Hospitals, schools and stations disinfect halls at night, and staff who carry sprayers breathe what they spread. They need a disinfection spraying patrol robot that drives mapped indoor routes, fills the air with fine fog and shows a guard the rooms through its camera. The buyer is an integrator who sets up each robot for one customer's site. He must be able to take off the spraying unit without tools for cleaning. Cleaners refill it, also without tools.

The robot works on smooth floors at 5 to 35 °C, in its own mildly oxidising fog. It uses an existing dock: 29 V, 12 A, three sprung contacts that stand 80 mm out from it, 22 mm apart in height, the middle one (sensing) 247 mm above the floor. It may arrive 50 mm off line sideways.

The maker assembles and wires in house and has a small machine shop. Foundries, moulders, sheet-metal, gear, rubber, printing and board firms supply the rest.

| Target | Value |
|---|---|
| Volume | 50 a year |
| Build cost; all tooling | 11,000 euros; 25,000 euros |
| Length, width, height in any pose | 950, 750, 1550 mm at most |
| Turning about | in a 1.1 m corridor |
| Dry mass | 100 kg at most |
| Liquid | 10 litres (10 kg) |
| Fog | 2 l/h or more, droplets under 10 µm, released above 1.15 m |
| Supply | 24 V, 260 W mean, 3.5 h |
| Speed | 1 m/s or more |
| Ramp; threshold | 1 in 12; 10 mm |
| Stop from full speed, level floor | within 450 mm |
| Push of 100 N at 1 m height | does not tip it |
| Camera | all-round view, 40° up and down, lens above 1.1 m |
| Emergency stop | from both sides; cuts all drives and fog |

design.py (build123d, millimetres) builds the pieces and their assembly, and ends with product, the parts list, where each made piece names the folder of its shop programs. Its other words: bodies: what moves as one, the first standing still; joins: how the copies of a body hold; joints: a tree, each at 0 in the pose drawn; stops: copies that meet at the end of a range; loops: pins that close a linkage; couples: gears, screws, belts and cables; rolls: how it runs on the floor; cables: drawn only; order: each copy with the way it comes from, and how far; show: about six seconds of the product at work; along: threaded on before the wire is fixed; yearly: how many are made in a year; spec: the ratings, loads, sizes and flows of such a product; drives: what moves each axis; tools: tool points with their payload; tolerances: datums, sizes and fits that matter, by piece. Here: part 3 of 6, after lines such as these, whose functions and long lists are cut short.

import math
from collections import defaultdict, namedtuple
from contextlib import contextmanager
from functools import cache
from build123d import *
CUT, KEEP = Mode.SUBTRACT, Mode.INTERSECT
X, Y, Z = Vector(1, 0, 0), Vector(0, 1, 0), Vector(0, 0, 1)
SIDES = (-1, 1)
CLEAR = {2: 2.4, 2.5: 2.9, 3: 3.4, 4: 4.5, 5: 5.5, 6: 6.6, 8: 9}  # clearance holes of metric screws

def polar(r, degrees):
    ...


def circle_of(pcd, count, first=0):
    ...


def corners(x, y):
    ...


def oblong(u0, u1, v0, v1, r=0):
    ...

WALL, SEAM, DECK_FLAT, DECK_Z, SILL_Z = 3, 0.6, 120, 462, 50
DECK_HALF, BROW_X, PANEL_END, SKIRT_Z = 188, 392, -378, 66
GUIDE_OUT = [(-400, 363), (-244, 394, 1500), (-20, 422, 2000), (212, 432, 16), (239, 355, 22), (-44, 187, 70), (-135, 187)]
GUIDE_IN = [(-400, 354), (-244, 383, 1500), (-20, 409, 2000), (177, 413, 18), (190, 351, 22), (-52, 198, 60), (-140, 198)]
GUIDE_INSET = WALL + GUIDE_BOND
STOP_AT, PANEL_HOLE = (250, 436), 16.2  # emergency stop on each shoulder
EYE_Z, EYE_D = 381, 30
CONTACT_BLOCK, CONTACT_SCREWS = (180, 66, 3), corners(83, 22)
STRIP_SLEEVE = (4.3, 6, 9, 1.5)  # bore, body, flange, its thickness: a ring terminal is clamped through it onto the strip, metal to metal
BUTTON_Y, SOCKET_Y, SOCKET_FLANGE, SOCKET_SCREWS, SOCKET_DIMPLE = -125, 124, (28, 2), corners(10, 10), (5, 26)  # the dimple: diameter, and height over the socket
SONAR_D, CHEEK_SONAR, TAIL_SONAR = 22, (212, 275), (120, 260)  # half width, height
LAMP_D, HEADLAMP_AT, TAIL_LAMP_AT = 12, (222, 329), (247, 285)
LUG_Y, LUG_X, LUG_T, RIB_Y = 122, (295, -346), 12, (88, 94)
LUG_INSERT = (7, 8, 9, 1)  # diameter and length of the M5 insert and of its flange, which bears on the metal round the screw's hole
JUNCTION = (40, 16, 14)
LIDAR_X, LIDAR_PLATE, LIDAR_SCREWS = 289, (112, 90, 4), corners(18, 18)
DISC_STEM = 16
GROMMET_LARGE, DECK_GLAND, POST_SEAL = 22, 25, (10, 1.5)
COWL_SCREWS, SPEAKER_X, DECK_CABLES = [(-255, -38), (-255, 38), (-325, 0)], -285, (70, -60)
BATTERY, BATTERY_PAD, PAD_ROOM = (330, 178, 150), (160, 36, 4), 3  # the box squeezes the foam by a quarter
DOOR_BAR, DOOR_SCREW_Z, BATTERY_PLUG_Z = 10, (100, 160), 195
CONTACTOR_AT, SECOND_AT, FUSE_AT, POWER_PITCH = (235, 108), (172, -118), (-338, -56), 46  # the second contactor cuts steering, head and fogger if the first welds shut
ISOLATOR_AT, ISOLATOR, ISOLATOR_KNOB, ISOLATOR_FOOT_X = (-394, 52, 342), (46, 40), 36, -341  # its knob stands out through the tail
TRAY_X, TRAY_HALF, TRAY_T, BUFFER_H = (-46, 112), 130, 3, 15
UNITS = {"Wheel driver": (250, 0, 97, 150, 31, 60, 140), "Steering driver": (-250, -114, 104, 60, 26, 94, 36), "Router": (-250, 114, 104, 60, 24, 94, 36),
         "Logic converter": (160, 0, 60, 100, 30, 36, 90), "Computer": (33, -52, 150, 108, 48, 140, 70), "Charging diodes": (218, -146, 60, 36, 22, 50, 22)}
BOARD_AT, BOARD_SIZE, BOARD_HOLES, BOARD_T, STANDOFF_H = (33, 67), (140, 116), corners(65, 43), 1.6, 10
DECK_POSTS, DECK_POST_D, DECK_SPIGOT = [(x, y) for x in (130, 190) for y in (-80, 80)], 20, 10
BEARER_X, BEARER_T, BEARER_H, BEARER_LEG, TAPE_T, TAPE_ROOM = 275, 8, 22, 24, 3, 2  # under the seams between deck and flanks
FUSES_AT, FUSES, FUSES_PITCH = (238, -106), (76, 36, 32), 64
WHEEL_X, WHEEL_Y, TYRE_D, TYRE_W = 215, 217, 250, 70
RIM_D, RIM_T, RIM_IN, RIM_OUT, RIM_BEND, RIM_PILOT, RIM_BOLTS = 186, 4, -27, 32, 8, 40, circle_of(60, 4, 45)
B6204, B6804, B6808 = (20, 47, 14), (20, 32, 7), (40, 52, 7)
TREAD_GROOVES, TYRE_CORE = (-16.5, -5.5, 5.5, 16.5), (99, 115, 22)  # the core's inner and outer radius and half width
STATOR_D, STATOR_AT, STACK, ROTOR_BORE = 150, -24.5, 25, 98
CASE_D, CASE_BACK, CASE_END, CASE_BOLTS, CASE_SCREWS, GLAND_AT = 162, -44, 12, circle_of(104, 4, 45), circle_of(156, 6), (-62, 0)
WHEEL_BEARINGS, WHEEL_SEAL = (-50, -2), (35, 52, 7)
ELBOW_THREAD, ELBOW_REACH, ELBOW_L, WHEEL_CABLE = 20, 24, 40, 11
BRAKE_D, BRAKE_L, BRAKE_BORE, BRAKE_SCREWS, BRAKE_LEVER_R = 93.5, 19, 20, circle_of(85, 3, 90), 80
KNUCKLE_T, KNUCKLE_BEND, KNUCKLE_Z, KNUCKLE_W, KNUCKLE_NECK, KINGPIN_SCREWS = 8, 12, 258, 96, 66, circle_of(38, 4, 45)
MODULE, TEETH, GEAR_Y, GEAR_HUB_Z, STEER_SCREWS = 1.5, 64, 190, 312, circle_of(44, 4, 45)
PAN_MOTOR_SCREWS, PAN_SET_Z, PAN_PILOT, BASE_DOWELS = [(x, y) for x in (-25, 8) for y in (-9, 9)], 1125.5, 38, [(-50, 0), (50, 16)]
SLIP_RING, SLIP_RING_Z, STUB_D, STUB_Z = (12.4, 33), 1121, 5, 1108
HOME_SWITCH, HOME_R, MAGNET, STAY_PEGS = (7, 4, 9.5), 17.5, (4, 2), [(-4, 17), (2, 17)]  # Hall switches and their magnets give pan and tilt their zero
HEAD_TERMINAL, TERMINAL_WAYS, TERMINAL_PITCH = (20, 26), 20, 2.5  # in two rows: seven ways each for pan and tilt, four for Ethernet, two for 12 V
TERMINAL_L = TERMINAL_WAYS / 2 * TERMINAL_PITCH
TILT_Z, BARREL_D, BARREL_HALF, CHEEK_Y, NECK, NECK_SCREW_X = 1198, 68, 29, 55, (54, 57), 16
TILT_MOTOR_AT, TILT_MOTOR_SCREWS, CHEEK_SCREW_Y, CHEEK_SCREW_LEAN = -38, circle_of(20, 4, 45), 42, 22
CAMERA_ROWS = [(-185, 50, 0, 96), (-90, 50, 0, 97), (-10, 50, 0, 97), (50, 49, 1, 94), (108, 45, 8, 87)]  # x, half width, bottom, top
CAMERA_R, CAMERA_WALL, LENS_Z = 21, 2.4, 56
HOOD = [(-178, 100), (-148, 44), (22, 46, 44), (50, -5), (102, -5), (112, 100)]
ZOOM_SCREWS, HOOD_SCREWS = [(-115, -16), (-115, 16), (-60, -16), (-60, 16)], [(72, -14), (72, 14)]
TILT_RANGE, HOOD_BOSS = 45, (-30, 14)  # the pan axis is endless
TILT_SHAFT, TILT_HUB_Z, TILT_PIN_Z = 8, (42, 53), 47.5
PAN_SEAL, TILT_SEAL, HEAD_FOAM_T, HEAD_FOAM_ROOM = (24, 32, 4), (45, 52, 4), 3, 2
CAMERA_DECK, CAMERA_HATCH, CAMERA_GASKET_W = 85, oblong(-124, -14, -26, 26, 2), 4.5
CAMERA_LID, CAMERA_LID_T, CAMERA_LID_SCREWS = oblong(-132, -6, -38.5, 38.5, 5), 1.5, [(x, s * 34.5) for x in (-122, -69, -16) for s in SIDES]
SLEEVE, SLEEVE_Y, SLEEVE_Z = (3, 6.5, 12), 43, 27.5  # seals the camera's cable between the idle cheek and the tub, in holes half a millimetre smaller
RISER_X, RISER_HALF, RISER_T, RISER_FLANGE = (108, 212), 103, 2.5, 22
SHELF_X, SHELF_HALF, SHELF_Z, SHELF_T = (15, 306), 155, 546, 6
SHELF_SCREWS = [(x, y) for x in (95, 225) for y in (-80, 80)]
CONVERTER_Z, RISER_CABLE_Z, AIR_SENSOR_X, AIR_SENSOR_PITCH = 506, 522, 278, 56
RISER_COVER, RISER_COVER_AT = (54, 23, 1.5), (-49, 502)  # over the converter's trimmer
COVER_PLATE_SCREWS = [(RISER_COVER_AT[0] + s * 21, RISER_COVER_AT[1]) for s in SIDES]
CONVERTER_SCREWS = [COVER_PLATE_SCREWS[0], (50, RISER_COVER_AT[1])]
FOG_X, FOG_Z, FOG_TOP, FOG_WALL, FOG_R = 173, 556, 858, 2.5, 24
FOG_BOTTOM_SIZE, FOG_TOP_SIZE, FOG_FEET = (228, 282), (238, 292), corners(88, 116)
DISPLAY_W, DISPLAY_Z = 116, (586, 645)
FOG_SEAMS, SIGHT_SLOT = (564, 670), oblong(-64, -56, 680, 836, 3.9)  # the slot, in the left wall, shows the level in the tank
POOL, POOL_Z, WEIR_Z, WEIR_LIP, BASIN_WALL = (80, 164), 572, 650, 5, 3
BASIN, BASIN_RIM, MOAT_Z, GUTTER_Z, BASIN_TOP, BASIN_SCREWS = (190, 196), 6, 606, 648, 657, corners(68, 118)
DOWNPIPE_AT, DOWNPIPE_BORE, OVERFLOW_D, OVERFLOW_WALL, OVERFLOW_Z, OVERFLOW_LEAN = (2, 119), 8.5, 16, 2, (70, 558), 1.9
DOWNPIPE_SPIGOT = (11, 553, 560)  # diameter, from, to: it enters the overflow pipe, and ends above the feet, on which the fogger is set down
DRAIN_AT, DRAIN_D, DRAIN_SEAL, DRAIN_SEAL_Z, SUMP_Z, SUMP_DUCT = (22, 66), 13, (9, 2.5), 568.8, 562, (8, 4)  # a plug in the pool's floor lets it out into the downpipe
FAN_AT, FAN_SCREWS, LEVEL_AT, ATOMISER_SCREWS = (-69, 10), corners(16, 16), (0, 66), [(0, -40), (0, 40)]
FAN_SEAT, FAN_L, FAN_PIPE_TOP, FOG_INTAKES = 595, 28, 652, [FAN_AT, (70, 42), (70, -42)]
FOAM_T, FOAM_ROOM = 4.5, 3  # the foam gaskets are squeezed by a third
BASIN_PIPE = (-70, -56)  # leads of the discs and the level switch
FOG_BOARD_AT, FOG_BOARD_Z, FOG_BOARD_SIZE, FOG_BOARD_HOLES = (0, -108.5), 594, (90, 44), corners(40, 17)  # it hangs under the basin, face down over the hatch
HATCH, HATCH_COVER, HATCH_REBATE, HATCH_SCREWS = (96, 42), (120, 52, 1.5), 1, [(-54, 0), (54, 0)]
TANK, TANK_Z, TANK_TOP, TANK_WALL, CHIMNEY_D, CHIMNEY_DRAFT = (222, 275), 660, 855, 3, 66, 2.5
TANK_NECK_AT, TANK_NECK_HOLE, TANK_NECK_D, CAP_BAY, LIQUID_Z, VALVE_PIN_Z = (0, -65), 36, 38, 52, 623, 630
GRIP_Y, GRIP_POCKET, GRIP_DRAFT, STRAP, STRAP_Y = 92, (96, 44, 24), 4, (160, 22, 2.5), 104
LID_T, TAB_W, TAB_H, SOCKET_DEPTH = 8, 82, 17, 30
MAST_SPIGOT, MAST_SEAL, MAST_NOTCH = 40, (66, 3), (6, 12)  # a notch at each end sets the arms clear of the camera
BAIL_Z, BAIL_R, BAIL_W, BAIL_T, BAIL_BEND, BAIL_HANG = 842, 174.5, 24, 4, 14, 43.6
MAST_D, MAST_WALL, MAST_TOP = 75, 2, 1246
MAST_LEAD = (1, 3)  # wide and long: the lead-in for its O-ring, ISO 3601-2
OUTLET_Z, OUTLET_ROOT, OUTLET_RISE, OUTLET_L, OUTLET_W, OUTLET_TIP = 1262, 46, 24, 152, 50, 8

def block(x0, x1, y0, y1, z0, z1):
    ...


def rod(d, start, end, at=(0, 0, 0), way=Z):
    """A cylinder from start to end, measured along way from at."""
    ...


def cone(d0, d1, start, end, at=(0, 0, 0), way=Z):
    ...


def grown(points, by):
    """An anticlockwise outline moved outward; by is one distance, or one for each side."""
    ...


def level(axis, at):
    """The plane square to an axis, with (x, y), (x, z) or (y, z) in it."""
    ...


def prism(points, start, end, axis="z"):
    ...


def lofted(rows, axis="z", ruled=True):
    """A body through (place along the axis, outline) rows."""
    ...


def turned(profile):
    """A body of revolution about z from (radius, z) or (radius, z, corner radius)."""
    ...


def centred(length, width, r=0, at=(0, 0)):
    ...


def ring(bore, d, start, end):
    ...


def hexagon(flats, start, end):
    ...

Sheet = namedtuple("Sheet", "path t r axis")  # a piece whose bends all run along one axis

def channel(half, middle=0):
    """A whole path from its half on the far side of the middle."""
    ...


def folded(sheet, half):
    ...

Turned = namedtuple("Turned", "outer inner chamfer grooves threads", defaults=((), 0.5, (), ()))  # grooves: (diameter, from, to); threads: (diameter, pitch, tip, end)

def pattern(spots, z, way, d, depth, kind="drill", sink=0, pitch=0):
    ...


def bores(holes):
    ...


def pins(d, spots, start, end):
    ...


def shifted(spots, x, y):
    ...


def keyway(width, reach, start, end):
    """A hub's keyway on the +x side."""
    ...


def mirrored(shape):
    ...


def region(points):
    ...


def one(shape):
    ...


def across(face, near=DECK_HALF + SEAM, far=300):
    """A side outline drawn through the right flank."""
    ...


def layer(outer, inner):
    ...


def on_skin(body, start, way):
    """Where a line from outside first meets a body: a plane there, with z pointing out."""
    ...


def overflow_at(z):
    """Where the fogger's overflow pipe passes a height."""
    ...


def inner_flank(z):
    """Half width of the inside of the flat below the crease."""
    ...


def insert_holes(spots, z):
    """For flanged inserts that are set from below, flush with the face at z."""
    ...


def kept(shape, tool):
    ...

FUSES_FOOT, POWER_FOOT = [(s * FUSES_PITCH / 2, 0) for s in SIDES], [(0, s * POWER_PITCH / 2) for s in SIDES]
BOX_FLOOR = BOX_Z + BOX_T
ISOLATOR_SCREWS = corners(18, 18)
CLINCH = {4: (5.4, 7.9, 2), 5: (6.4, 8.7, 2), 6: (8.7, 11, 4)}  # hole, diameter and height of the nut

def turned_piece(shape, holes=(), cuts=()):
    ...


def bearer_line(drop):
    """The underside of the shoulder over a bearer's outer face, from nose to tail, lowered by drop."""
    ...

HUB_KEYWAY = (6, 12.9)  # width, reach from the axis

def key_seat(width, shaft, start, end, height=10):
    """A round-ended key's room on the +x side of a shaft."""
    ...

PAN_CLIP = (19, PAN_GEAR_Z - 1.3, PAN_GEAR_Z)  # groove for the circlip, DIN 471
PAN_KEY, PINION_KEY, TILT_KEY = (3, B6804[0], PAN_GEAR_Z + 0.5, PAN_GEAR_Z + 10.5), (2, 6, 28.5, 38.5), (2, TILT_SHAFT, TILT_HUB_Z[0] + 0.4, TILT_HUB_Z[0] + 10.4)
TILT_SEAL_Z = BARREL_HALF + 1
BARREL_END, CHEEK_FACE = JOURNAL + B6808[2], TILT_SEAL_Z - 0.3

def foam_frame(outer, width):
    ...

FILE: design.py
@cache
def camera_form(inset):
    return lofted([(x, oblong(-y + inset, y - inset, low + inset, high - inset, CAMERA_R - inset)) for x, y, low, high in CAMERA_ROWS], "x", ruled=False)


CAMERA_NOSE = -142
CHEEK_SEATS = [Plane((*polar(BARREL_D / 2 + 4, 90 + s * CHEEK_SCREW_LEAN)[:1], k * CHEEK_SCREW_Y, polar(BARREL_D / 2 + 4, 90 + CHEEK_SCREW_LEAN)[1]), z_dir=(polar(1, 90 + s * CHEEK_SCREW_LEAN)[0], 0, polar(1, 90 + CHEEK_SCREW_LEAN)[1])) for s in SIDES for k in SIDES]


def make_camera_body():
    """The closed black tub that is screwed on the cheeks, through wells, and carries the zoom block under a sealed lid."""
    inset, lid = CAMERA_WALL + 0.3, CAMERA_DECK + HEAD_FOAM_ROOM
    inside = [rod(BARREL_D + 8, -60, 60, way=Y), *pins(9, HOOD_SCREWS, 0, 19), *pins(8, ZOOM_SCREWS, 0, 32), *(seat * rod(9.4, -3, 70) for seat in CHEEK_SEATS),
              block(-200, CAMERA_NOSE + 5, -60, 60, -5, 110), block(95, 120, -60, 60, -5, 110), block(-200, 120, -60, 60, CAMERA_DECK - 3, 110)]
    with BuildPart() as part:
        add(kept(camera_form(inset), prism([(CAMERA_NOSE, -5), (98, -5), (98, CAMERA_DECK), (CAMERA_NOSE + 8, CAMERA_DECK), (CAMERA_NOSE + 8, 105), (CAMERA_NOSE, 105)], -60, 60, "y")))
        add(camera_form(inset + 2.2).cut(*inside), mode=CUT)
        add(pins(7, CAMERA_LID_SCREWS, lid - 11, lid))
        add([prism(CAMERA_HATCH, CAMERA_DECK - 4, lid), *pins(2.2, CAMERA_LID_SCREWS, lid - 9, lid)], mode=CUT)
        add([rod(BARREL_D, -60, 60, way=Y), rod(BARREL_D + 1.6, -TILT_SEAL_Z, TILT_SEAL_Z, way=Y), rod(SLEEVE[1] - 0.5, 0, SLEEVE_Z + SLEEVE[2] + 1, (0, SLEEVE_Y, 0))], mode=CUT)
        add([seat * rod(CLEAR[3], -6, 0) for seat in CHEEK_SEATS] + [seat * rod(6.4, 0, 70) for seat in CHEEK_SEATS], mode=CUT)
        add(pins(2.7, HOOD_SCREWS, 0, 17) + pins(CLEAR[3], ZOOM_SCREWS, 0, 33) + pins(6.2, ZOOM_SCREWS, 0, 27), mode=CUT)
        add([prism(centred(70, 68, 14, (0, 49)), CAMERA_NOSE, CAMERA_NOSE + 2, "x"), rod(40, -150, -130, (0, 0, LENS_Z + 2), X), *(rod(LAMP_D + 0.1, -150, -130, (0, s * 22, 27), X) for s in SIDES)], mode=CUT)
    return part.part


def make_camera_gasket():
    return foam_frame(grown(CAMERA_HATCH, CAMERA_GASKET_W), CAMERA_GASKET_W)


def make_camera_lid():
    with BuildPart() as part:
        add(prism(CAMERA_LID, 0, CAMERA_LID_T))
        add(pins(CLEAR[3], CAMERA_LID_SCREWS, 0, CAMERA_LID_T), mode=CUT)
    return part.part


def hood_seat(x, y):
    return on_skin(camera_form(0), (x, y, -20), Z)


def make_camera_hood():
    with BuildPart() as part:
        add(camera_form(0).cut(camera_form(CAMERA_WALL)))
        add(prism(HOOD[:-2] + [(102, -5), (107, 100)], -60, 60, "y"), mode=KEEP)
        add(Pos(on_skin(camera_form(0), (HOOD_BOSS[0], 0, 120), -Z).origin) * turned([(0, -1), (HOOD_BOSS[1] / 2, -1), (HOOD_BOSS[1] / 2, 2.5, 1), (0, 2.5)]))
        add(pins(4, HOOD_SCREWS, -5, 12), mode=CUT)
    return part.part


def make_camera_back():
    with BuildPart() as part:
        add(kept(camera_form(CAMERA_WALL + 0.05), prism([(99, -5), (104, -5), (107.8, 100), (99, 100)], -60, 60, "y")))
        add(lofted([(101.5, centred(62, 52, 10, (0, 48))), (108, centred(74, 64, 14, (0, 48)))], "x"), mode=CUT)
    return part.part


def make_camera_window():
    with BuildPart() as part:
        add(prism(centred(69.6, 67.6, 13.8), 0, 2))
    return part.part


# Riser, shelf and fogger
SHELF_TOP = SHELF_Z + SHELF_T
SHELF_HOLES = (pattern(SHELF_SCREWS, SHELF_TOP, -1, CLEAR[5], SHELF_T + 1, sink=11.4) + pattern([(AIR_SENSOR_X, s * AIR_SENSOR_PITCH / 2) for s in SIDES], SHELF_TOP, -1, 3, SHELF_T + 1, "tap")
               + pattern(shifted(FOG_FEET, FOG_X, 0), SHELF_TOP, -1, 6.5, SHELF_T + 1))
OVERFLOW_L = OVERFLOW_Z[1] - OVERFLOW_Z[0]
RISER_SPAN = (RISER_X[1] - RISER_X[0]) / 2
RISER = Sheet(channel([(RISER_SPAN, DECK_Z), (RISER_SPAN, SHELF_Z - RISER_T), (RISER_SPAN + RISER_FLANGE, SHELF_Z - RISER_T)], sum(RISER_X) / 2), RISER_T, RISER_T, "y")


def make_riser():
    (a, b), top = RISER_X, SHELF_Z - RISER_T
    with BuildPart() as part:
        add(folded(RISER, RISER_HALF))
        add(pins(CLEAR[6], DECK_POSTS, DECK_Z, DECK_Z + 5) + pins(CLINCH[5][0], SHELF_SCREWS, top, SHELF_Z), mode=CUT)
        add([rod(CLEAR[4], b - 5, b, (0, y, z), X) for y, z in CONVERTER_SCREWS] + [rod(GROMMET_LARGE, a, a + 5, (0, DECK_CABLES[1], RISER_CABLE_Z), X)], mode=CUT)
        add([prism(centred(26, 13, 3, RISER_COVER_AT), b - 5, b, "x"), rod(CLINCH[4][0], b - 5, b, (0, *COVER_PLATE_SCREWS[1]), X)], mode=CUT)
    return part.part


def make_riser_cover():
    length, width, t = RISER_COVER
    with BuildPart() as part:
        add(prism(centred(length, width, 2), 0, t))
        add(pins(CLEAR[4], shifted(COVER_PLATE_SCREWS, -RISER_COVER_AT[0], -RISER_COVER_AT[1]), 0, t), mode=CUT)
    return part.part


def make_overflow_pipe():
    """Its origin is at its top"""
    with BuildPart() as part:
        add(ring(OVERFLOW_D - 2 * OVERFLOW_WALL, OVERFLOW_D, -OVERFLOW_L, 0))
    return part.part


def make_shelf():
    with BuildPart() as part:
        add(prism(oblong(*SHELF_X, -SHELF_HALF, SHELF_HALF, 30), SHELF_Z, SHELF_TOP))
        add([*bores(SHELF_HOLES), rod(OVERFLOW_D + 2, SHELF_Z, SHELF_TOP, (*overflow_at(OVERFLOW_Z[1]), 0))], mode=CUT)
    return part.part


def fogger_plan(z, inset=0):
    return grown(centred(*FOG_TOP_SIZE, FOG_R), -inset - FOG_DRAFT * (FOG_TOP - z))


def fogger_body(bottom, inset=0):
    return Solid.extrude_taper(level("z", bottom) * region(fogger_plan(bottom, inset)), Z * (FOG_TOP - bottom), -FOG_LEAN)


FOG_DRAFT = (FOG_TOP_SIZE[0] - FOG_BOTTOM_SIZE[0]) / 2 / (FOG_TOP - FOG_Z)
FOG_FLOOR, LEDGE_Z, LEDGE_W = FOG_Z + 3, GUTTER_Z - FOAM_ROOM, 8
FOG_LEAN = math.degrees(math.atan(FOG_DRAFT))
DISPLAY_SEAT = Plane((fogger_plan(sum(DISPLAY_Z) / 2)[1][0], 0, sum(DISPLAY_Z) / 2), x_dir=Y, z_dir=(*polar(1, -FOG_LEAN)[:1], 0, polar(1, -FOG_LEAN)[1]))
BAIL_Y, CATCH_Z = FOG_TOP_SIZE[1] / 2 + 3.5, FOG_TOP - 12
FOG_INLETS = {"Supply": (-60, 590), "Link": (-30, 590)}  # y, z of the sockets in the rear wall

def make_fogger_housing():
    """A ledge inside carries the gutter's gasket, so that the board and the fan below it stay dry. The board's plugs and fuse are reached through a hatch in the floor."""
    height = DISPLAY_Z[1] - DISPLAY_Z[0]
    band = lambda z, low, high, outer, inner: prism(fogger_plan(z, outer), low, high).cut(prism(fogger_plan(z, inner), low, high))
    hatch_screws = shifted(HATCH_SCREWS, *FOG_BOARD_AT)
    with BuildPart() as part:
        add(fogger_body(FOG_Z))
        fillet(part.edges().group_by(Axis.Z)[0], 4)
        add([cone(12, 11, BAIL_Y - 5, BAIL_Y, (0, 0, BAIL_Z), Y * s) for s in SIDES])
        add(fogger_body(FOG_FLOOR, FOG_WALL), mode=CUT)
        fillet(part.edges().filter_by(lambda e: abs(e.bounding_box().max.Z - FOG_FLOOR) < 1e-3), 1.5)
        add([band(z, z - 0.5, z + 0.5, -1, 0.5) for z in FOG_SEAMS], mode=CUT)
        add([band(LEDGE_Z, LEDGE_Z - 3, LEDGE_Z, FOG_WALL / 2, FOG_WALL + LEDGE_W), *pins(15, FOG_FEET, SHELF_TOP, SHELF_TOP + LUG_T + 2), *pins(10, BASIN_SCREWS, FOG_FLOOR, GUTTER_Z), *pins(7, hatch_screws, FOG_FLOOR, FOG_FLOOR + 8)])
        add([*insert_holes(FOG_FEET, SHELF_TOP), *pins(2.7, BASIN_SCREWS, GUTTER_Z - 12, GUTTER_Z), *pins(2.2, hatch_screws, FOG_Z, FOG_FLOOR + 8)], mode=CUT)
        add([prism(centred(*HATCH, 4, FOG_BOARD_AT), FOG_Z, FOG_FLOOR), prism(grown(centred(*HATCH_COVER[:2], 5, FOG_BOARD_AT), 0.4), FOG_Z, FOG_Z + HATCH_REBATE)], mode=CUT)
        add([rod(5, BAIL_Y - 9, BAIL_Y + 1, (0, 0, BAIL_Z), Y * s) for s in SIDES] + [rod(PANEL_HOLE, 105, 125, (0, y, z), -X) for y, z in FOG_INLETS.values()], mode=CUT)
        add([rod(OVERFLOW_D + 3, FOG_Z, FOG_FLOOR, (*DOWNPIPE_AT, 0)), prism(SIGHT_SLOT, 135, 150, "y")], mode=CUT)
        add(DISPLAY_SEAT * prism(centred(DISPLAY_W + 0.4, height + 0.4, 1), -0.5, 2), mode=CUT)
        add(DISPLAY_SEAT * prism(centred(DISPLAY_W - 10, height - 10, 1), -8, 1), mode=CUT)
        add([prism(centred(3, 40, 1.4, (x + 6 * k, y)), FOG_Z - 1, FOG_FLOOR + 1) for x, y in FOG_INTAKES for k in range(-3, 4)], mode=CUT)
        add([block(s * 110, s * 125, -TAB_W / 2 + 12, TAB_W / 2 - 12, CATCH_Z - 3, CATCH_Z + 1) for s in SIDES], mode=CUT)
    return part.part


def make_hatch_cover():
    length, width, t = HATCH_COVER
    with BuildPart() as part:
        add(prism(centred(length, width, 5), 0, t))
        add(pins(CLEAR[3], HATCH_SCREWS, 0, t), mode=CUT)
    return part.part


DRAIN_HOLES = pattern([DRAIN_AT], POOL_Z, -1, DRAIN_D, POOL_Z - SUMP_Z - SUMP_DUCT[1])
PIPE_TOP, PIPE_BORE, PIPE_LEADS = BASIN_TOP - 13, 9, {3: -1.7, 2: 2.1}  # diameter and place of each lead


def make_fog_basin():
    """The tank's spout keeps 30 mm of liquid over the discs, 27 mm under the weir. The fan's pipe stands in the drained moat, behind a splash guard"""
    w, (x, y), gutter = BASIN_WALL, DOWNPIPE_AT, GUTTER_Z + BASIN_WALL
    pool = lambda c, start, end: prism(centred(POOL[0] + 2 * c, POOL[1] + 2 * c, 10 + c), start, end)
    moat = lambda c, start, end: prism(centred(BASIN[0] - 2 * c, BASIN[1] - 2 * c, 18 - c), start, end)
    duct, run, (wide, high) = (x, 0, MOAT_Z + 5), Vector(x, y) - Vector(*DRAIN_AT), SUMP_DUCT
    drain = lambda c, below: Plane((*DRAIN_AT, SUMP_Z), x_dir=run, z_dir=Z) * block(0, run.length, -wide / 2 - c, wide / 2 + c, -below, high + c)
    posts = shifted(FOG_BOARD_HOLES, *FOG_BOARD_AT)
    with BuildPart() as part:
        add([moat(0, MOAT_Z - w, BASIN_TOP), prism(fogger_plan(GUTTER_Z, FOG_WALL + 0.6), GUTTER_Z, gutter), *pins(12, BASIN_SCREWS, gutter, TANK_Z)])
        add([moat(w, MOAT_Z, BASIN_TOP - w), moat(BASIN_RIM, BASIN_TOP - w, BASIN_TOP)], mode=CUT)
        add([pool(w, POOL_Z - w, WEIR_Z), block(-POOL[0] / 2 - w, -POOL[0] / 2, FAN_AT[1] - 30, FAN_AT[1] + 30, WEIR_Z, BASIN_TOP)])
        add([pool(0, POOL_Z, WEIR_Z - w), prism(centred(POOL[0] - 2 * WEIR_LIP, POOL[1], 10), WEIR_Z - w, WEIR_Z)], mode=CUT)
        add([rod(41, FAN_SEAT, FAN_PIPE_TOP, (*FAN_AT, 0)), prism(centred(44, 44, 5, FAN_AT), FAN_SEAT, MOAT_Z), rod(14, MOAT_Z, PIPE_TOP, (*BASIN_PIPE, 0)), *pins(9, ATOMISER_SCREWS, POOL_Z - 11, POOL_Z - 1)])
        add(block(-10, 10, LEVEL_AT[1] - 10, POOL[1] / 2 + 1, WEIR_Z - w, WEIR_Z))
        add([rod(OVERFLOW_D, DOWNPIPE_SPIGOT[2], GUTTER_Z, (x, y, 0)), rod(*DOWNPIPE_SPIGOT, (x, y, 0)), rod(15, BASIN[1] / 2 - 1, y, duct, Y), drain(w, 2), *pins(DRAIN_D + 2 * w, [DRAIN_AT], SUMP_Z - 2, POOL_Z)])
        add([rod(DOWNPIPE_BORE, DOWNPIPE_SPIGOT[1], MOAT_Z, (x, y, 0)), rod(11, MOAT_Z - 2, gutter, (x, y, 0)), rod(9.8, BASIN[1] / 2 - w - 1, y, duct, Y), drain(0, 0)], mode=CUT)
        add([*pins(DRAIN_D, [DRAIN_AT], SUMP_Z, POOL_Z), cone(DRAIN_D, DRAIN_D + 1.2, POOL_Z - 1.2, POOL_Z, (*DRAIN_AT, 0))], mode=CUT)
        add(block(2 - CAP_BAY / 2, CAP_BAY / 2 - 2, 1 - BASIN[1] / 2, -POOL[1] / 2 - 1, MOAT_Z, WEIR_Z))
        add(pins(CAP_BAY, [TANK_NECK_AT], MOAT_Z + w, WEIR_Z), mode=CUT)
        add([cone(12, 6, POOL_Z, VALVE_PIN_Z, (*TANK_NECK_AT, 0)), *(rod(6.8, FOG_BOARD_Z, GUTTER_Z if v < -BASIN[1] / 2 else MOAT_Z - w, (u, v, 0)) for u, v in posts)])
        add(pins(2.2, posts, FOG_BOARD_Z, FOG_BOARD_Z + 9), mode=CUT)
        add([rod(36, FAN_SEAT, BASIN_TOP, (*FAN_AT, 0)), rod(PIPE_BORE, MOAT_Z - w, BASIN_TOP, (*BASIN_PIPE, 0)), rod(8.4, WEIR_Z - w, WEIR_Z, (*LEVEL_AT, 0))], mode=CUT)
        add(pins(4, shifted(FAN_SCREWS, *FAN_AT), FAN_SEAT, FAN_SEAT + 8.5) + pins(2.2, ATOMISER_SCREWS, POOL_Z - 9, POOL_Z) + pins(4, BASIN_SCREWS, GUTTER_Z, TANK_Z) + pins(7.6, BASIN_SCREWS, gutter + 2, TANK_Z), mode=CUT)
    return part.part


DRAIN_PLUG = Turned((DRAIN_SEAL_Z - 3.3, (DRAIN_D - 0.3, POOL_Z), (16, TANK_Z - 1)), grooves=[(DRAIN_SEAL[0], DRAIN_SEAL_Z - 1.7, DRAIN_SEAL_Z + 1.7)])


def make_drain_plug():
    """It stands up out of the liquid, and the tank keeps it in its seat"""
    return turned_piece(DRAIN_PLUG)


def make_gutter_gasket():
    with BuildPart() as part:
        add(prism(fogger_plan(LEDGE_Z, FOG_WALL + 0.3), 0, FOAM_T))
        add(prism(fogger_plan(LEDGE_Z, FOG_WALL + LEDGE_W), 0, FOAM_T), mode=CUT)
    return part.part


def make_basin_gasket():
    length, width = BASIN
    with BuildPart() as part:
        add(prism(centred(length + 2, width + 2, 19), 0, FOAM_T))
        add(prism(centred(length - 2 * BASIN_RIM, width - 2 * BASIN_RIM, 18 - BASIN_RIM), 0, FOAM_T), mode=CUT)
    return part.part


def make_lid_gasket():
    """Closes the top of the chimney, and holds the tank down."""
    with BuildPart() as part:
        add(ring(CHIMNEY_D + 18, CHIMNEY_D + 34, 0, FOAM_T))
    return part.part


def chimney_r(z):
    """The chimney narrows toward the mould's parting, so that it leaves both cores."""
    return CHIMNEY_D / 2 - min(z - TANK_Z, TANK_TOP - z) * math.tan(math.radians(CHIMNEY_DRAFT))


def grip_pocket(side, inset):
    length, width, depth = GRIP_POCKET
    mouth = level("z", TANK_TOP) * region(grown(centred(length, width, 14, (0, side * GRIP_Y)), inset))
    with BuildPart() as part:
        extrude(mouth, depth + inset, dir=-Z, taper=GRIP_DRAFT)
        fillet(part.edges().group_by(Axis.Z)[0], 6 + inset)
    return part.part


def tank_body(inset=0):
    pockets = [grip_pocket(side, inset) for side in SIDES]
    with BuildPart() as part:
        add(prism(centred(TANK[0] - 2 * inset, TANK[1] - 2 * inset, 22 - inset), TANK_Z + inset, TANK_TOP - inset))
        add(turned([(0, TANK_Z), *((chimney_r(z) + inset, z) for z in (TANK_Z, (TANK_Z + TANK_TOP) / 2, TANK_TOP)), (0, TANK_TOP)]), mode=CUT)
        add(pockets, mode=CUT)
        fillet(part.edges().group_by(Axis.Z)[0] + part.edges().group_by(Axis.Z)[-1], 8 - inset)
    return part.part


def make_tank():
    """Ten litres round the fog chimney. It is lifted out by two straps, and stood on its top to be filled through its neck"""
    room = tank_body(TANK_WALL)
    with BuildPart() as part:
        add(tank_body())
        add([room, *pins(TANK_NECK_HOLE, [TANK_NECK_AT], TANK_Z, TANK_Z + TANK_WALL + 1)], mode=CUT)
    return part.part


def make_tank_strap():
    """Welded across a pocket in the tank's top"""
    length, width, t = STRAP
    with BuildPart() as part:
        add(prism(centred(length, width), -t / 2, t / 2))
    return part.part


LID_TOP, MAST_Z = FOG_TOP + LID_T, FOG_TOP + 3
MAST_SEAL_Z = MAST_Z + MAST_SPIGOT - 8


def mast_key(inner, start, end):
    half = MAST_NOTCH[0] / 2 - 0.2
    return block(-half, half, inner, MAST_D / 2 + 1, start, end)


def make_fogger_lid():
    """Two tabs snap into windows of the housing, and a finger lifts each by its lip. One spigot enters the chimney; the mast is pushed over the other, onto a key."""
    x, y, lip, flue, spigot = FOG_TOP_SIZE[0] / 2, TAB_W / 2, FOG_TOP - 2, CHIMNEY_D / 2 - 4, MAST_D / 2 - MAST_WALL - 0.5
    tab = prism([(-y, FOG_TOP + 1), (-y + 5, FOG_TOP - TAB_H, 3), (y - 5, FOG_TOP - TAB_H, 3), (y, FOG_TOP + 1)], x + 0.2, x + 1.4, "x")
    grip = prism([(x + 0.3, FOG_TOP - TAB_H), (x + 5, FOG_TOP - TAB_H), (x + 5, FOG_TOP - TAB_H + 1.4), (x + 0.3, FOG_TOP - TAB_H + 3)], -y + 10, y - 10, "y")
    barb = prism([(x + 0.3, CATCH_Z - 2.6), (x + 0.3, CATCH_Z + 0.8), (x - 0.8, CATCH_Z + 0.8)], -y + 14, y - 14, "y")
    pad = block(x - FOG_WALL - 1, x - FOG_WALL - 0.2, -y, y, lip, FOG_TOP)
    low, high, (bore, cord) = TANK_TOP - SOCKET_DEPTH, MAST_Z + MAST_SPIGOT, MAST_SEAL
    with BuildPart() as part:
        add(prism(fogger_plan(FOG_TOP, -2), FOG_TOP, LID_TOP))
        fillet(part.edges().group_by(Axis.Z)[-1], 2)
        add(prism(fogger_plan(FOG_TOP, 4), LID_TOP - 2, LID_TOP), mode=CUT)
        add(prism(fogger_plan(FOG_TOP, FOG_WALL + 0.4), lip, FOG_TOP))
        add(prism(fogger_plan(FOG_TOP, FOG_WALL + 2.4), lip, FOG_TOP + 3), mode=CUT)
        add([Rot(0, 0, a) * shape for a in (0, 180) for shape in (tab, grip, barb, pad)])
        add(prism(fogger_plan(FOG_TOP, FOG_WALL + 1), FOG_TOP, FOG_TOP + 3))
        add(turned([(flue, low), (CHIMNEY_D / 2 - 2.6, low), (CHIMNEY_D / 2 - 1.8, low + 3), (CHIMNEY_D / 2 - 1.8, lip), (MAST_D / 2 + 3, lip), (MAST_D / 2 + 3, LID_TOP), (spigot, LID_TOP), (spigot, high - 2), (spigot - 1, high), (flue, high)]))
        add([rod(2 * flue, lip - 1, LID_TOP), ring(2 * spigot, MAST_D + 0.8, MAST_Z, LID_TOP + 1), ring(bore, MAST_D, MAST_SEAL_Z - cord * 2 / 3, MAST_SEAL_Z + cord * 2 / 3), rod(7, lip, LID_TOP, (92, -120, 0))], mode=CUT)
        add(mast_key(spigot - 1, MAST_Z - 1, MAST_Z + 8))
    return part.part


BAIL_OUT = BAIL_Y + 0.3 + BAIL_T
BAIL = Sheet([(x, y) for y, x in channel([(BAIL_OUT, BAIL_R + BAIL_T / 2), (BAIL_OUT, -BAIL_W / 2)])], BAIL_T, BAIL_BEND, "z")


def make_bail():
    """Drawn level, about its pivots."""
    with BuildPart() as part:
        add(folded(BAIL, BAIL_W / 2))
        add(prism([(-BAIL_W / 2, -BAIL_W / 2, BAIL_W / 2), (200, -BAIL_W / 2), (200, BAIL_W / 2), (-BAIL_W / 2, BAIL_W / 2, BAIL_W / 2)], -160, 160, "y"), mode=KEEP)
        add(rod(6.3, -160, 160, way=Y), mode=CUT)
    return part.part


def make_mast():
    bore = MAST_D - 2 * MAST_WALL
    with BuildPart() as part:
        add(ring(bore, MAST_D, MAST_Z, MAST_TOP))
        add(cone(bore + 2 * MAST_LEAD[0], bore, MAST_Z, MAST_Z + MAST_LEAD[1]), mode=CUT)
        add([prism(centred(MAST_NOTCH[0], 2 * MAST_NOTCH[1], MAST_NOTCH[0] / 2, (0, z)), 0, MAST_D, "y") for z in (MAST_Z, MAST_TOP)], mode=CUT)
    return part.part


OUTLETS = [Rot(0, 0, 45 + 90 * k) * Pos(OUTLET_ROOT, 0, OUTLET_Z) * Rot(0, -OUTLET_RISE, 0) for k in range(4)]


def outlet_section(height, inset=0):
    return centred(OUTLET_W - 2 * inset, height - 2 * inset, max(4 - inset, 0.8))


def make_outlet_hub():
    r = MAST_D / 2 + 2.5
    with BuildPart() as part:
        add(turned([(0, MAST_TOP - 24), (r, MAST_TOP - 24), (r, OUTLET_Z + 2, 8), (0, OUTLET_Z + 6)]))
        add([place * prism(outlet_section(20), -24, 0, "x") for place in OUTLETS] + [place * prism(outlet_section(20, 2.1), 0, 10, "x") for place in OUTLETS])
        add([rod(MAST_D + 0.2, MAST_TOP - 25, MAST_TOP), rod(MAST_D - 8, MAST_TOP, OUTLET_Z - 1)], mode=CUT)
        add([place * prism(outlet_section(20, 3.7), -22, 11, "x") for place in OUTLETS], mode=CUT)
        add(mast_key(MAST_D / 2 - MAST_WALL, MAST_TOP - 8, MAST_TOP + 1))
    return part.part


def make_outlet_arm():
    seam, height = OUTLET_L - OUTLET_TIP, 11 + 9 * OUTLET_TIP / (OUTLET_L - 12)
    with BuildPart() as part:
        add(lofted([(0, outlet_section(20)), (12, outlet_section(20)), (OUTLET_L, outlet_section(11))], "x"))
        add(lofted([(0, outlet_section(20, 2)), (12, outlet_section(20, 2)), (OUTLET_L, outlet_section(11, 2))], "x"), mode=CUT)
        add(prism(outlet_section(height, -1), seam, seam + 1, "x").cut(prism(outlet_section(height, 0.5), seam, seam + 1, "x")), mode=CUT)
    return part.part


def bare_board(size, holes):
    with BuildPart() as part:
        add(prism(centred(*size, 2), 0, BOARD_T))
        add(pins(3.2, holes, 0, BOARD_T), mode=CUT)
    return part.part


def make_control_board():
    return bare_board(BOARD_SIZE, BOARD_HOLES)


def make_fogger_board():
    return bare_board(FOG_BOARD_SIZE, FOG_BOARD_HOLES)



def solid(bodies, cuts=()):
    with BuildPart() as part:
        add(bodies)
        if cuts:
            add(cuts, mode=CUT)
    return part.part


HEX_KEY = {3: 2.5, 4: 3, 5: 4, 6: 5, 8: 6}
CAP_HEAD, BUTTON_HEAD, PAN_HEAD = {3: 5.5, 4: 7, 5: 8.5, 6: 10, 8: 13}, {3: 5.7, 4: 7.6, 5: 9.5, 6: 10.5}, {2.9: 5.5, 3.5: 6.6, 4.2: 8}
LOCK_NUTS = {5: (8, 4.7, 6.2), 6: (10, 5.2, 7), 8: (13, 6.8, 9.2), 10: (16, 8.4, 11.4), 12: (18, 10.8, 14.4)}  # across flats, height of the hexagon, whole height
GLAND_NUTS = {16: 19, 25: 30}  # across flats


def shank(d, length):
    return [(0, -length), (0.39 * d, -length), (d / 2, -length + min(0.12 * d, 0.6))]


def make_cap_screw(d, length):
    r = CAP_HEAD[d] / 2
    return solid(turned([*shank(d, length), (d / 2, 0), (r, 0), (r, 0.9 * d), (0.9 * r, d), (0, d)]), hexagon(HEX_KEY[d], 0.45 * d, d))


def make_button_screw(d, length):
    r, h = BUTTON_HEAD[d] / 2, 0.55 * d
    return solid(turned([*shank(d, length), (d / 2, 0), (r, 0), (r, 0.3 * h), (0.72 * r, 0.75 * h), (0.43 * r, h), (0, h)]), hexagon(0.6 * d, 0.35 * h, h))


def make_countersunk_screw(d, length):
    return solid(turned([*shank(d, length), (d / 2, -0.62 * d), (1.12 * d, 0), (0, 0)]), hexagon(2 * d / 3, -0.44 * d, 0))


def make_set_screw(d, length):
    return solid(turned([*shank(d, length), (d / 2, 0), (0, 0)]), hexagon(d / 2, -0.52 * d, 0))


def make_tapping_screw(d, length):
    r, h = PAN_HEAD[d] / 2, 0.83 * d
    recess = [block(-a, a, -b, b, 0.5 * h, h) for a, b in ((0.45 * d, 0.1 * d), (0.1 * d, 0.45 * d))]
    return solid(turned([(0, -length), (0.1 * d, -length), (d / 2, 0.8 * d - length), (d / 2, 0), (r, 0), (r, 0.58 * h), (0.65 * r, h), (0, h)]), recess)


def make_shoulder_screw(d, length, thread, reach, head, height):
    return solid(turned([*shank(thread, reach), (thread / 2, 0), (d / 2, 0), (d / 2, length), (head / 2, length), (head / 2, length + height, 0.5), (0, length + height)]), hexagon(d / 2, length + 0.4 * height, length + height))


def make_nut(d, flats, height, whole=0):
    return solid([hexagon(flats, 0, height), rod(0.9 * flats, 0, whole or height)], rod(d, 0, 20))


def make_ring(bore, d, width):
    return solid(ring(bore, d, 0, width))


RACES = {B6204: (28.6, 29.1), B6804: (23.8, 24.3), B6808: (44.2, 44.7)}  # where the inner ring ends and the outer one, with its seals, begins


def make_inner_ring(size):
    return make_ring(size[0], RACES[size][0], size[2])


def make_outer_ring(size):
    (_, d, width), r = size, RACES[size][1] / 2
    race = r + 0.55 * (d / 2 - r)
    return solid(turned([(r, 0.3), (race, 0.3), (race, 0), (d / 2, 0), (d / 2, width), (race, width), (race, width - 0.3), (r, width - 0.3)]))


def make_key(width, shaft, start, end):
    return solid(key_seat(width, shaft, start, end, width))


def make_e_clip():
    return solid(ring(9, 18.5, 0, 1.1), prism([(0, -3.8), (10, -5), (10, 5), (0, 3.8)], 0, 1.1))


def make_link_bush():
    return solid([ring(8.04, 15, -1, 0), ring(8.04, 10, 0, 8.5)])


def make_tyre():
    """Semi-pneumatic: the hollow core, vented at the rim, is the robot's springing."""
    r, w, (low, high, half) = TYRE_D / 2, TYRE_W / 2, TYRE_CORE
    grooves = [ring(TYRE_D - 5, TYRE_D + 2, z - 1.5, z + 1.5) for z in TREAD_GROOVES]
    return solid(turned([(RIM_D / 2 + 0.05, -w), (r, -w, 16), (r, w, 16), (RIM_D / 2 + 0.05, w)]), [*grooves, turned(oblong(low, high, -half, half, 7)), rod(3, RIM_D / 2 - 1, low + 1, way=Y)])


def make_wheel_motor_stator():
    """Laminations, end windings and the Hall sensor board."""
    return solid([ring(116, STATOR_D, STATOR_AT, STATOR_AT + STACK), ring(118, STATOR_D - 7, STATOR_AT - 10, STATOR_AT + STACK + 7.5)])


def make_wheel_motor_rotor():
    return solid(ring(ROTOR_BORE, 114.8, STATOR_AT, STATOR_AT + STACK))


def make_shaft_seal():
    bore, d, width = WHEEL_SEAL
    return solid(turned([(bore / 2 + 1.5, 0), (bore / 2 + 2.5, 0), (bore / 2 + 2.2, 5), (d / 2 - 1.5, 5), (d / 2 - 1.5, 0), (d / 2, 0), (d / 2, width), (bore / 2 + 1.5, width), (bore / 2 + 1.4, 5), (bore / 2, 2)]))


def make_lip_seal(bore, d, width):
    """Its lip points along z, to the weather, and is drawn free: a millimetre smaller than its shaft."""
    r, rim = bore / 2, d / 2
    return solid(turned([(r + 0.8, 0), (rim, 0), (rim, width), (rim - 1.2, width), (rim - 1.2, 1.2), (r + 1.5, 1.2), (r + 0.7, width - 0.5), (r - 0.5, width - 1)]))


BRAKE_FACE = CASE_BACK - KNUCKLE_T
BRAKE_BACK = BRAKE_FACE - BRAKE_L


def make_brake_body():
    """Its hand lever lifts the brake and latches, so that a dead robot can be pushed."""
    r, z = BRAKE_D / 2, BRAKE_BACK + 9
    yoke = ring(BRAKE_D - 1, BRAKE_D + 6, z - 4, z + 4) & block(-r, r, r / 2, BRAKE_LEVER_R, z - 4, z + 4)
    lever = [yoke, rod(8, r, BRAKE_LEVER_R - 10, (0, 0, z), Y), rod(14, BRAKE_LEVER_R - 16, BRAKE_LEVER_R, (0, 0, z), Y)]
    return solid([ring(31, BRAKE_D, BRAKE_BACK, BRAKE_FACE), *lever], [rod(77, BRAKE_FACE - 5.2, BRAKE_FACE - 1.8), *pins(CLEAR[4], BRAKE_SCREWS, BRAKE_BACK, BRAKE_FACE)])


def make_brake_rotor():
    return solid([ring(BRAKE_BORE, 75, BRAKE_FACE - 5, BRAKE_FACE - 2), ring(BRAKE_BORE, 30, BRAKE_BACK + 0.5, BRAKE_FACE - 2)], keyway(*HUB_KEYWAY, BRAKE_BACK, BRAKE_FACE))


def make_encoder_body():
    return solid([rod(40, BRAKE_BACK - 13, BRAKE_BACK), block(-6, 6, 15, 26, BRAKE_BACK - 11, BRAKE_BACK - 3)], [rod(21, BRAKE_BACK - 11, BRAKE_BACK - 1.5), rod(BRAKE_BORE + 2, BRAKE_BACK - 2, BRAKE_BACK)])


def make_encoder_ring():
    return solid(ring(8.04, 20, BRAKE_BACK - 9.5, BRAKE_BACK - 2))


def make_gland(d, flats, cables):
    """cables: the diameter and place of each hole in its seal."""
    dome = turned([(0, 5.5), (0.56 * flats, 5.5), (0.56 * flats, 19), (0.4 * flats, 25), (0, 25)])
    return solid([rod(d, -8, 0), rod(0.8 * flats, 0, 6), hexagon(flats, 0, 3.5), dome], [rod(size, -8, 25, (*at, 0)) for size, at in cables])


def make_elbow_gland():
    """Its outlet points along y."""
    bend = (0, 0, ELBOW_REACH)
    body = [rod(ELBOW_THREAD, -8, 0), rod(24, 0, ELBOW_REACH + 10), rod(20, 0, 20, bend, Y), rod(26, 18, ELBOW_L - 5, bend, Y), cone(26, 18, ELBOW_L - 5, ELBOW_L, bend, Y)]
    return solid(body, [rod(15, -8, ELBOW_REACH + 7.5), rod(14, 0, 18, bend, Y), rod(WHEEL_CABLE, 0, ELBOW_L, bend, Y)])


def make_steering_motor():
    return solid([rod(56, -61.5, 0), rod(52, -153.5, -61.5), rod(44, -171, -153.5), rod(32, 0, 4)], [rod(12.1, -10, 4), *pins(5, STEER_SCREWS, -10, 0)])


STEER_KEY = (4, 12, 13, 29)


def make_steering_motor_shaft():
    return solid(rod(12, -9.9, 32), key_seat(*STEER_KEY))


PAN_MOTOR_H, PAN_MOTOR_OUT = 25, 14


def make_pan_motor():
    body = [prism(oblong(-31.5, 14.5, -16, 16, 2), 0, PAN_MOTOR_H), rod(24.4, -65.5, -31.5, (0, 0, PAN_MOTOR_H / 2), X), rod(10, PAN_MOTOR_H, PAN_MOTOR_H + 0.8)]
    return solid(body, [rod(6.1, 15, 30), *pins(3, PAN_MOTOR_SCREWS, 0, 5)])


def make_pan_motor_shaft():
    top = PAN_MOTOR_H + PAN_MOTOR_OUT
    return solid(rod(6, 15.1, top), key_seat(*PINION_KEY))


def make_terminal_block():
    ways = [((k + 0.5) * TERMINAL_PITCH - TERMINAL_L / 2, s * 4) for k in range(TERMINAL_WAYS // 2) for s in SIDES]
    return solid(prism(centred(TERMINAL_L, 14, 1), 0, 12), pins(1.8, ways, 8, 12))


def make_tilt_motor():
    return solid([rod(28, TILT_MOTOR_AT, TILT_MOTOR_AT + 52), rod(24, TILT_MOTOR_AT + 52, TILT_MOTOR_AT + 57), rod(12, TILT_MOTOR_AT - 2, TILT_MOTOR_AT)], [rod(TILT_SHAFT + 0.1, -BARREL_END, TILT_MOTOR_AT + 9), *pins(3, TILT_MOTOR_SCREWS, TILT_MOTOR_AT, TILT_MOTOR_AT + 6)])


def make_tilt_motor_shaft():
    """Drawn as the drive cheek is."""
    return solid(rod(TILT_SHAFT, -TILT_MOTOR_AT - 8.9, TILT_HUB_Z[1] - 0.3), key_seat(*TILT_KEY))


def make_slip_ring_body():
    d, length = SLIP_RING
    return solid(rod(d, SLIP_RING_Z, SLIP_RING_Z + length), rod(STUB_D + 0.1, SLIP_RING_Z, SLIP_RING_Z + 20))


def make_slip_ring_stub():
    return solid(rod(STUB_D, STUB_Z, SLIP_RING_Z + 19.9), [block(s * 2, s * 3, -3, 3, STUB_Z, STUB_Z + 5) for s in SIDES])


def make_home_switch():
    length, width, height = HOME_SWITCH
    return solid(prism(centred(length, width, 0.5), 0, height))


def make_pin(d, length, chamfer):
    r = d / 2
    return solid(turned([(0, 0), (r - chamfer, 0), (r, chamfer), (r, length - chamfer), (r - chamfer, length), (0, length)]))


def make_circlip():
    r = PAN_CLIP[0] / 2
    return solid([ring(2 * r, 2 * r + 5, 0, 1.2), block(-4, 4, r, r + 4, 0, 1.2)], [block(-0.6, 0.6, 0, 20, 0, 1.2), *pins(2, [(s * 2.4, r + 2.2) for s in SIDES], 0, 1.2)])


PLUG_SCREWS, PLUG_L, PLUG_DEPTH, PLUG_POLE = [(-28, 0), (28, 0)], 40, 14, 12
PLUG_FORM = [(-20, -9), (20, -9), (20, 4), (15, 9), (-20, 9)]
BATTERY_SOCKET = Plane((-BATTERY[0] / 2, 0, BATTERY_PLUG_Z - BOX_FLOOR), x_dir=-Y, z_dir=-X).location


def make_battery():
    """The socket on its rear face is keyed by one bevelled corner."""
    length, width, height = BATTERY
    return solid(prism(centred(length, width, 8), 0, height), [BATTERY_SOCKET * shape for shape in (prism(grown(PLUG_FORM, 0.1), -PLUG_DEPTH, 0), *pins(4, PLUG_SCREWS, -9, 0))])


def make_battery_plug():
    contacts = [rod(d, -PLUG_DEPTH, PLUG_L, (x, 0, 0)) for d, x in ((8.2, -PLUG_POLE), (3.2, 0), (8.2, PLUG_POLE))]
    return solid([prism(PLUG_FORM, 1 - PLUG_DEPTH, 0), prism(centred(68, 24, 4), 0, 4), prism(centred(44, 24, 4), 4, PLUG_L)], [*contacts, *pins(CLEAR[4], PLUG_SCREWS, 0, 4)])


def make_isolator():
    """Its origin is on the face that is screwed to the bracket; the studs point along y."""
    size, depth = ISOLATOR
    knob = [rod(ISOLATOR_KNOB, 0, 16), prism(centred(8, ISOLATOR_KNOB - 2, 3), 16, 28)]
    return solid([prism(centred(size, size, 3), -depth, 0), *knob, *(rod(8, 0, size / 2 + 8, (s * 10, 0, -depth + 10), Y) for s in SIDES)], pins(4, ISOLATOR_SCREWS, -8, 0))


def make_cover_junction():
    length, width, height = JUNCTION
    return solid(prism(centred(length, width, 1), 0, height), [block(x - 2.5, x + 2.5, -5, 5, height - 3, height) for x in range(-14, 15, 7)])


def make_contactor():
    return solid([prism(centred(28, POWER_PITCH + 12, 5), 0, 3), rod(28, 3, 52), *pins(7, [(0, -8), (0, 8)], 52, 60)], pins(CLEAR[5], POWER_FOOT, 0, 3))


def make_fuse_holder():
    return solid([prism(centred(28, POWER_PITCH + 12, 5), 0, 3), prism(centred(24, 30, 3), 3, 26), *pins(6, [(0, -9), (0, 9)], 26, 34)], pins(CLEAR[5], POWER_FOOT, 0, 3))


def make_unit(name):
    """A finned case on a foot with four holes."""
    _, _, length, width, height, along, across_ = UNITS[name]
    a, b = (along - 14, width) if length - along < width - across_ else (length, across_ - 14)
    fins = [block(-a / 2, a / 2, y - 2, y + 2, height - 5, height) for y in range(-int(b / 16 - 1) * 8, int(b / 2) - 7, 8)]
    return solid([prism(centred(length, width, 3), 0, 3), block(-a / 2, a / 2, -b / 2, b / 2, 3, height)], [*fins, *pins(CLEAR[4], corners(along / 2, across_ / 2), 0, 3)])


def make_buffer():
    return solid([rod(15, 0, BUFFER_H), rod(4, -10, 0)], rod(4, BUFFER_H - 4, BUFFER_H))


def make_clinch_nut(d):
    hole, size, height = CLINCH[d]
    return solid([rod(size, 0, height), rod(hole, -0.9, 0)], rod(d, -1, height))


def make_standoff():
    return solid([hexagon(5.5, 0, STANDOFF_H), rod(3, -6, 0)], rod(3, STANDOFF_H - 6, STANDOFF_H))


def make_lidar():
    return solid(turned([(0, 0), (31, 0), (31, 16), (27, 17), (27, 21), (35, 22), (38, 25), (38, 47, 4), (0, 47)]), pins(3, LIDAR_SCREWS, 0, 6))


def make_disc_sensor(d):
    return solid([turned([(0, 0), (d / 2, 0), (d / 2, 1.6, 1), (0, 1.6)]), rod(DISC_STEM, -22, 0)])


def make_antenna():
    return solid([turned([(0, 0), (31, 0), (29, 20, 9), (0, 22)]), rod(11, -22, 0)])


def make_speaker():
    return solid([rod(40, -3, 0), rod(22, -5.5, -3)], cone(14, 36, -2, 0))


def make_range_sensor(face):
    return solid([turned([(0, 0), (face / 2, 0), (face / 2, 3, 1), (8, 3), (8, 2.4), (0, 2.4)]), rod(SONAR_D, -22, 0)])


def make_front_camera():
    return solid([turned([(0, 0), (21.3, 0), (21.3, 5, 1), (16, 5), (14, 2.5), (6, 2.5), (5, 4.5), (0, 5)]), rod(EYE_D, -26, 0)])


def make_emergency_stop():
    return solid([turned([(0, 0), (10, 0), (10, 5), (6.5, 5), (6.5, 9), (13.5, 10), (13.5, 20, 5), (0, 23)]), rod(16, -12, 0), block(-5.5, 5.5, -5.5, 5.5, -30, -12)])


def make_power_button():
    return solid([turned([(0, 0), (10, 0), (9, 2), (6.5, 2), (6.5, 5, 1), (0, 5)]), rod(16, -26, 0)])


def make_charging_socket():
    size, t = SOCKET_FLANGE
    return solid([prism(centred(size, size, 3), 0, t), rod(16, -14, 11.5)], [ring(4, 13.2, 3, 11.5), *pins(CLEAR[3], SOCKET_SCREWS, 0, t)])


def make_socket_cap():
    """Its origin is at the eye for its cord."""
    return solid([rod(21, -5, 5, (0, 0, -13), X), rod(4, -4, 0)], rod(16, -5, 2, (0, 0, -13), X))


def make_lamp():
    return solid(turned([(0, -14), (LAMP_D / 2, -14), (LAMP_D / 2, 0, 1.5), (0, 0)]))


@cache
def make_guide_lamp_right():
    """LED tape along the back of the light guide."""
    middle = [((a[0] + b[0]) / 2, (a[1] + b[1]) / 2, (a[2] + b[2]) / 2 if a[2:] else 0) for a, b in zip(GUIDE_IN, GUIDE_OUT)]
    inner, outer = (region(grown(middle[::-1], by)) for by in (-3, 3))
    with BuildPart() as part:
        add(layer(GUIDE_INSET + WALL, GUIDE_INSET + WALL + 2))
        add(across(one(outer.cut(inner, region([(-480, 100), (-50, 100), (-50, 240), (-340, 380), (-340, 480), (-480, 480)])))), mode=KEEP)
    return part.part


def make_guide_lamp_left():
    return mirrored(make_guide_lamp_right())


def make_sill_lamp():
    """Three blue LEDs in a bar; drawn for the left side."""
    y = inner_flank(SKIRT_Z) - 0.1
    return solid([prism([(y - 12, SKIRT_Z), (y, SKIRT_Z), (inner_flank(SKIRT_Z + 12) - 0.1, SKIRT_Z + 12), (y - 12, SKIRT_Z + 12)], -60, 60, "x"), *pins(8, [(x, y - 6) for x in (-50, 0, 50)], SKIRT_Z - 3, SKIRT_Z)])


CONVERTER, CONVERTER_RAIL = (90, 2 * RISER_HALF, 74), (14, 3)

def make_fogger_converter():
    """Its origin is on the face of its two rails, which are screwed to the riser."""
    (length, width, height), (wide, high) = CONVERTER, CONVERTER_RAIL
    rails = [block(-high, 0, y - wide / 2, y + wide / 2, 6 - height / 2, height / 2 - 6) for y, _ in CONVERTER_SCREWS]
    middle = -(length + high) / 2
    heads = [rod(6, -width, width, (x, 0, z), Y) for x, z in shifted(corners((length - high) / 2 - 9, height / 2 - 9), middle, 0)]  # of the end plates' screws
    ends = [prism(centred(length - high - 8, height - 8, 3, (middle, 0)), s * (width / 2 - 1.5), s * width / 2, "y").cut(*heads) for s in SIDES]
    return solid([prism(oblong(-length, -high, -height / 2, height / 2, 6), -width / 2, width / 2, "y"), *rails], [*ends, *(rod(4, -8, 0, (0, y, z - CONVERTER_Z), X) for y, z in CONVERTER_SCREWS)])


AIR_SENSOR_SCREWS = [(0, s * AIR_SENSOR_PITCH / 2) for s in SIDES]


def make_air_sensor():
    slots = [block(-20, -17, y - 1, y + 1, -24, -8) for y in range(-18, 19, 6)]
    return solid(prism(centred(38, 84, 5), -29, 0), [*pins(CLEAR[3], AIR_SENSOR_SCREWS, -5, 0), *pins(7, AIR_SENSOR_SCREWS, -29, -5), *slots])


ZOOM_Z = 32


def make_zoom_block():
    return solid([block(-122, -45, -25, 25, ZOOM_Z, 84), rod(38, -139, -122, (0, 0, LENS_Z + 2), X)], pins(3, ZOOM_SCREWS, ZOOM_Z, ZOOM_Z + 6))


def make_battery_pad():
    length, width, t = BATTERY_PAD
    return solid(prism(centred(length, width), 0, t))


def make_bearer_tape():
    return solid(prism(bearer_line(TAPE_ROOM - TAPE_T) + bearer_line(TAPE_ROOM)[::-1], 0, BEARER_T))


def make_fuse_block():
    length, width, height = FUSES
    return solid([prism(centred(length, width, 6), 0, 3), prism(centred(FUSES_PITCH - 12, width, 3), 3, height)], pins(CLEAR[4], FUSES_FOOT, 0, 3))


def make_grommet(hole, wall, bore=None):
    r, inner = hole / 2, (bore or hole - 4) / 2
    return solid(turned([(inner, -wall - 2), (r, -wall - 2), (r + 1, -wall - 0.6), (r + 1, -wall), (r, -wall), (r, 0), (r + 2, 0), (r + 2, 2, 1), (inner, 2)]))


def make_atomiser():
    return solid([rod(68, 0, 24), prism(centred(14, 94, 6), 0, 3)], [*pins(20, circle_of(38, 4, 45), 21, 24), *pins(CLEAR[3], ATOMISER_SCREWS, 0, 3)])


def make_fan():
    """It blows up, through the face at z = 0."""
    blades = [Pos(0, 0, -18) * Rot(0, 0, 360 * k / 5) * Rot(45, 0, 0) * block(9, 17.4, -8, 8, -0.4, 0.4) for k in range(5)]
    frame = prism(centred(40, 40, 3), -FAN_L, 0).cut(rod(37.4, -FAN_L, 0), *pins(3.5, FAN_SCREWS, -FAN_L, 0))
    return solid([frame, rod(22, 2 - FAN_L, -2), *blades, *(Rot(0, 0, 120 * k) * block(9, 19.5, -0.6, 0.6, -8, -2) for k in range(3))])


def make_level_switch():
    return solid([rod(8, -52, 5), rod(13, -8, -3), rod(22, -44, -26)])


def make_tank_neck():
    """z = 0 is the underside of the tank."""
    return solid([rod(TANK_NECK_HOLE, 0, TANK_WALL), rod(48, -3, 0), rod(TANK_NECK_D, -20, -3)], rod(32, -20, TANK_WALL))


def make_tank_cap():
    """z = 0 is the underside of the tank. The poppet is drawn open, without its spring and the cap's liner."""
    mouth, stem = LIQUID_Z - TANK_Z, VALVE_PIN_Z - TANK_Z
    poppet = [rod(10, stem, stem + 2), rod(4, stem, -14), rod(24, -15, -13), block(-12, 12, -1, 1, -23, -20)]
    return solid([ring(TANK_NECK_D, 44, -20, -6), ring(22, 44, -23, -20), ring(22, 26, mouth, -23), *poppet])


def make_round_socket():
    return solid([rod(20, 0, 4), rod(16, -15, 0)], rod(12, -5, 4))


ROUND_PLUG_L = 50


def make_round_plug():
    """Drawn in its socket's frame."""
    return solid([rod(12, -4.5, 4), rod(20, 4, 18), rod(19, 18, ROUND_PLUG_L - 8), cone(19, 12, ROUND_PLUG_L - 8, ROUND_PLUG_L)])


def make_thumb_screw(d, length, head, height):
    """The knurl isn't drawn."""
    return solid(turned([*shank(d, length), (d / 2, 0), (head / 2, 0, 0.5), (head / 2, height, 0.5), (0, height)]))


def make_cable_bung():
    r = PIPE_BORE / 2
    return solid(turned([(0, -8), (r - 0.5, -8), (r + 0.5, -6), (r + 0.5, 0), (r + 2, 0), (r + 2, 1.5), (0, 1.5)]), [rod(d, -8, 2, (x, 0, 0)) for d, x in PIPE_LEADS.items()])


def make_o_ring(bore, cord):
    return solid(Solid.make_torus((bore + cord) / 2, cord / 2))


def make_display():
    height = DISPLAY_Z[1] - DISPLAY_Z[0]
    return solid([prism(centred(DISPLAY_W, height, 1), -0.5, 1), prism(centred(DISPLAY_W - 12, height - 12), -10, -0.5)])


def make_insert(d, length):
    return solid(ring(d, d + 1, -length, 0))


def make_lug_insert():
    d, length, flange, t = LUG_INSERT
    return solid([ring(5, d, -length, 0), ring(5, flange, -t, 0)])


def make_strip_sleeve():
    bore, d, flange, t = STRIP_SLEEVE
    return solid([ring(bore, d, -CONTACT_BLOCK[2], 0), ring(bore, flange, 0, t)])


# Parts list
PIECES = {}
WHITE, BLACK, GREY, SMOKED, FROSTED = "white paint", "black paint", "#8b8e90 paint", "#14171b plastic", "#cfd6dc plastic"
ALUMINIUM, SHEET_ALUMINIUM, STEEL = "aluminium 6061-T6", "aluminium 5052-H32", "mild steel S235"


def handed(*names):
    return [f"{name} {hand}" for name in names for hand in ("right", "left")]


def made(material, finish, *names):
    PIECES.update({name: {"folder": name.lower().replace(" ", "_"), "material": material, "finish": finish} for name in names})


def bought(name, sold_as, finish=None, material=None, grams=None, threads=None, **more):
    entry = {"bought": sold_as, "finish": finish, "material": material, "grams": grams, "threads": threads, **more}
    PIECES[name] = {key: value for key, value in entry.items() if value}
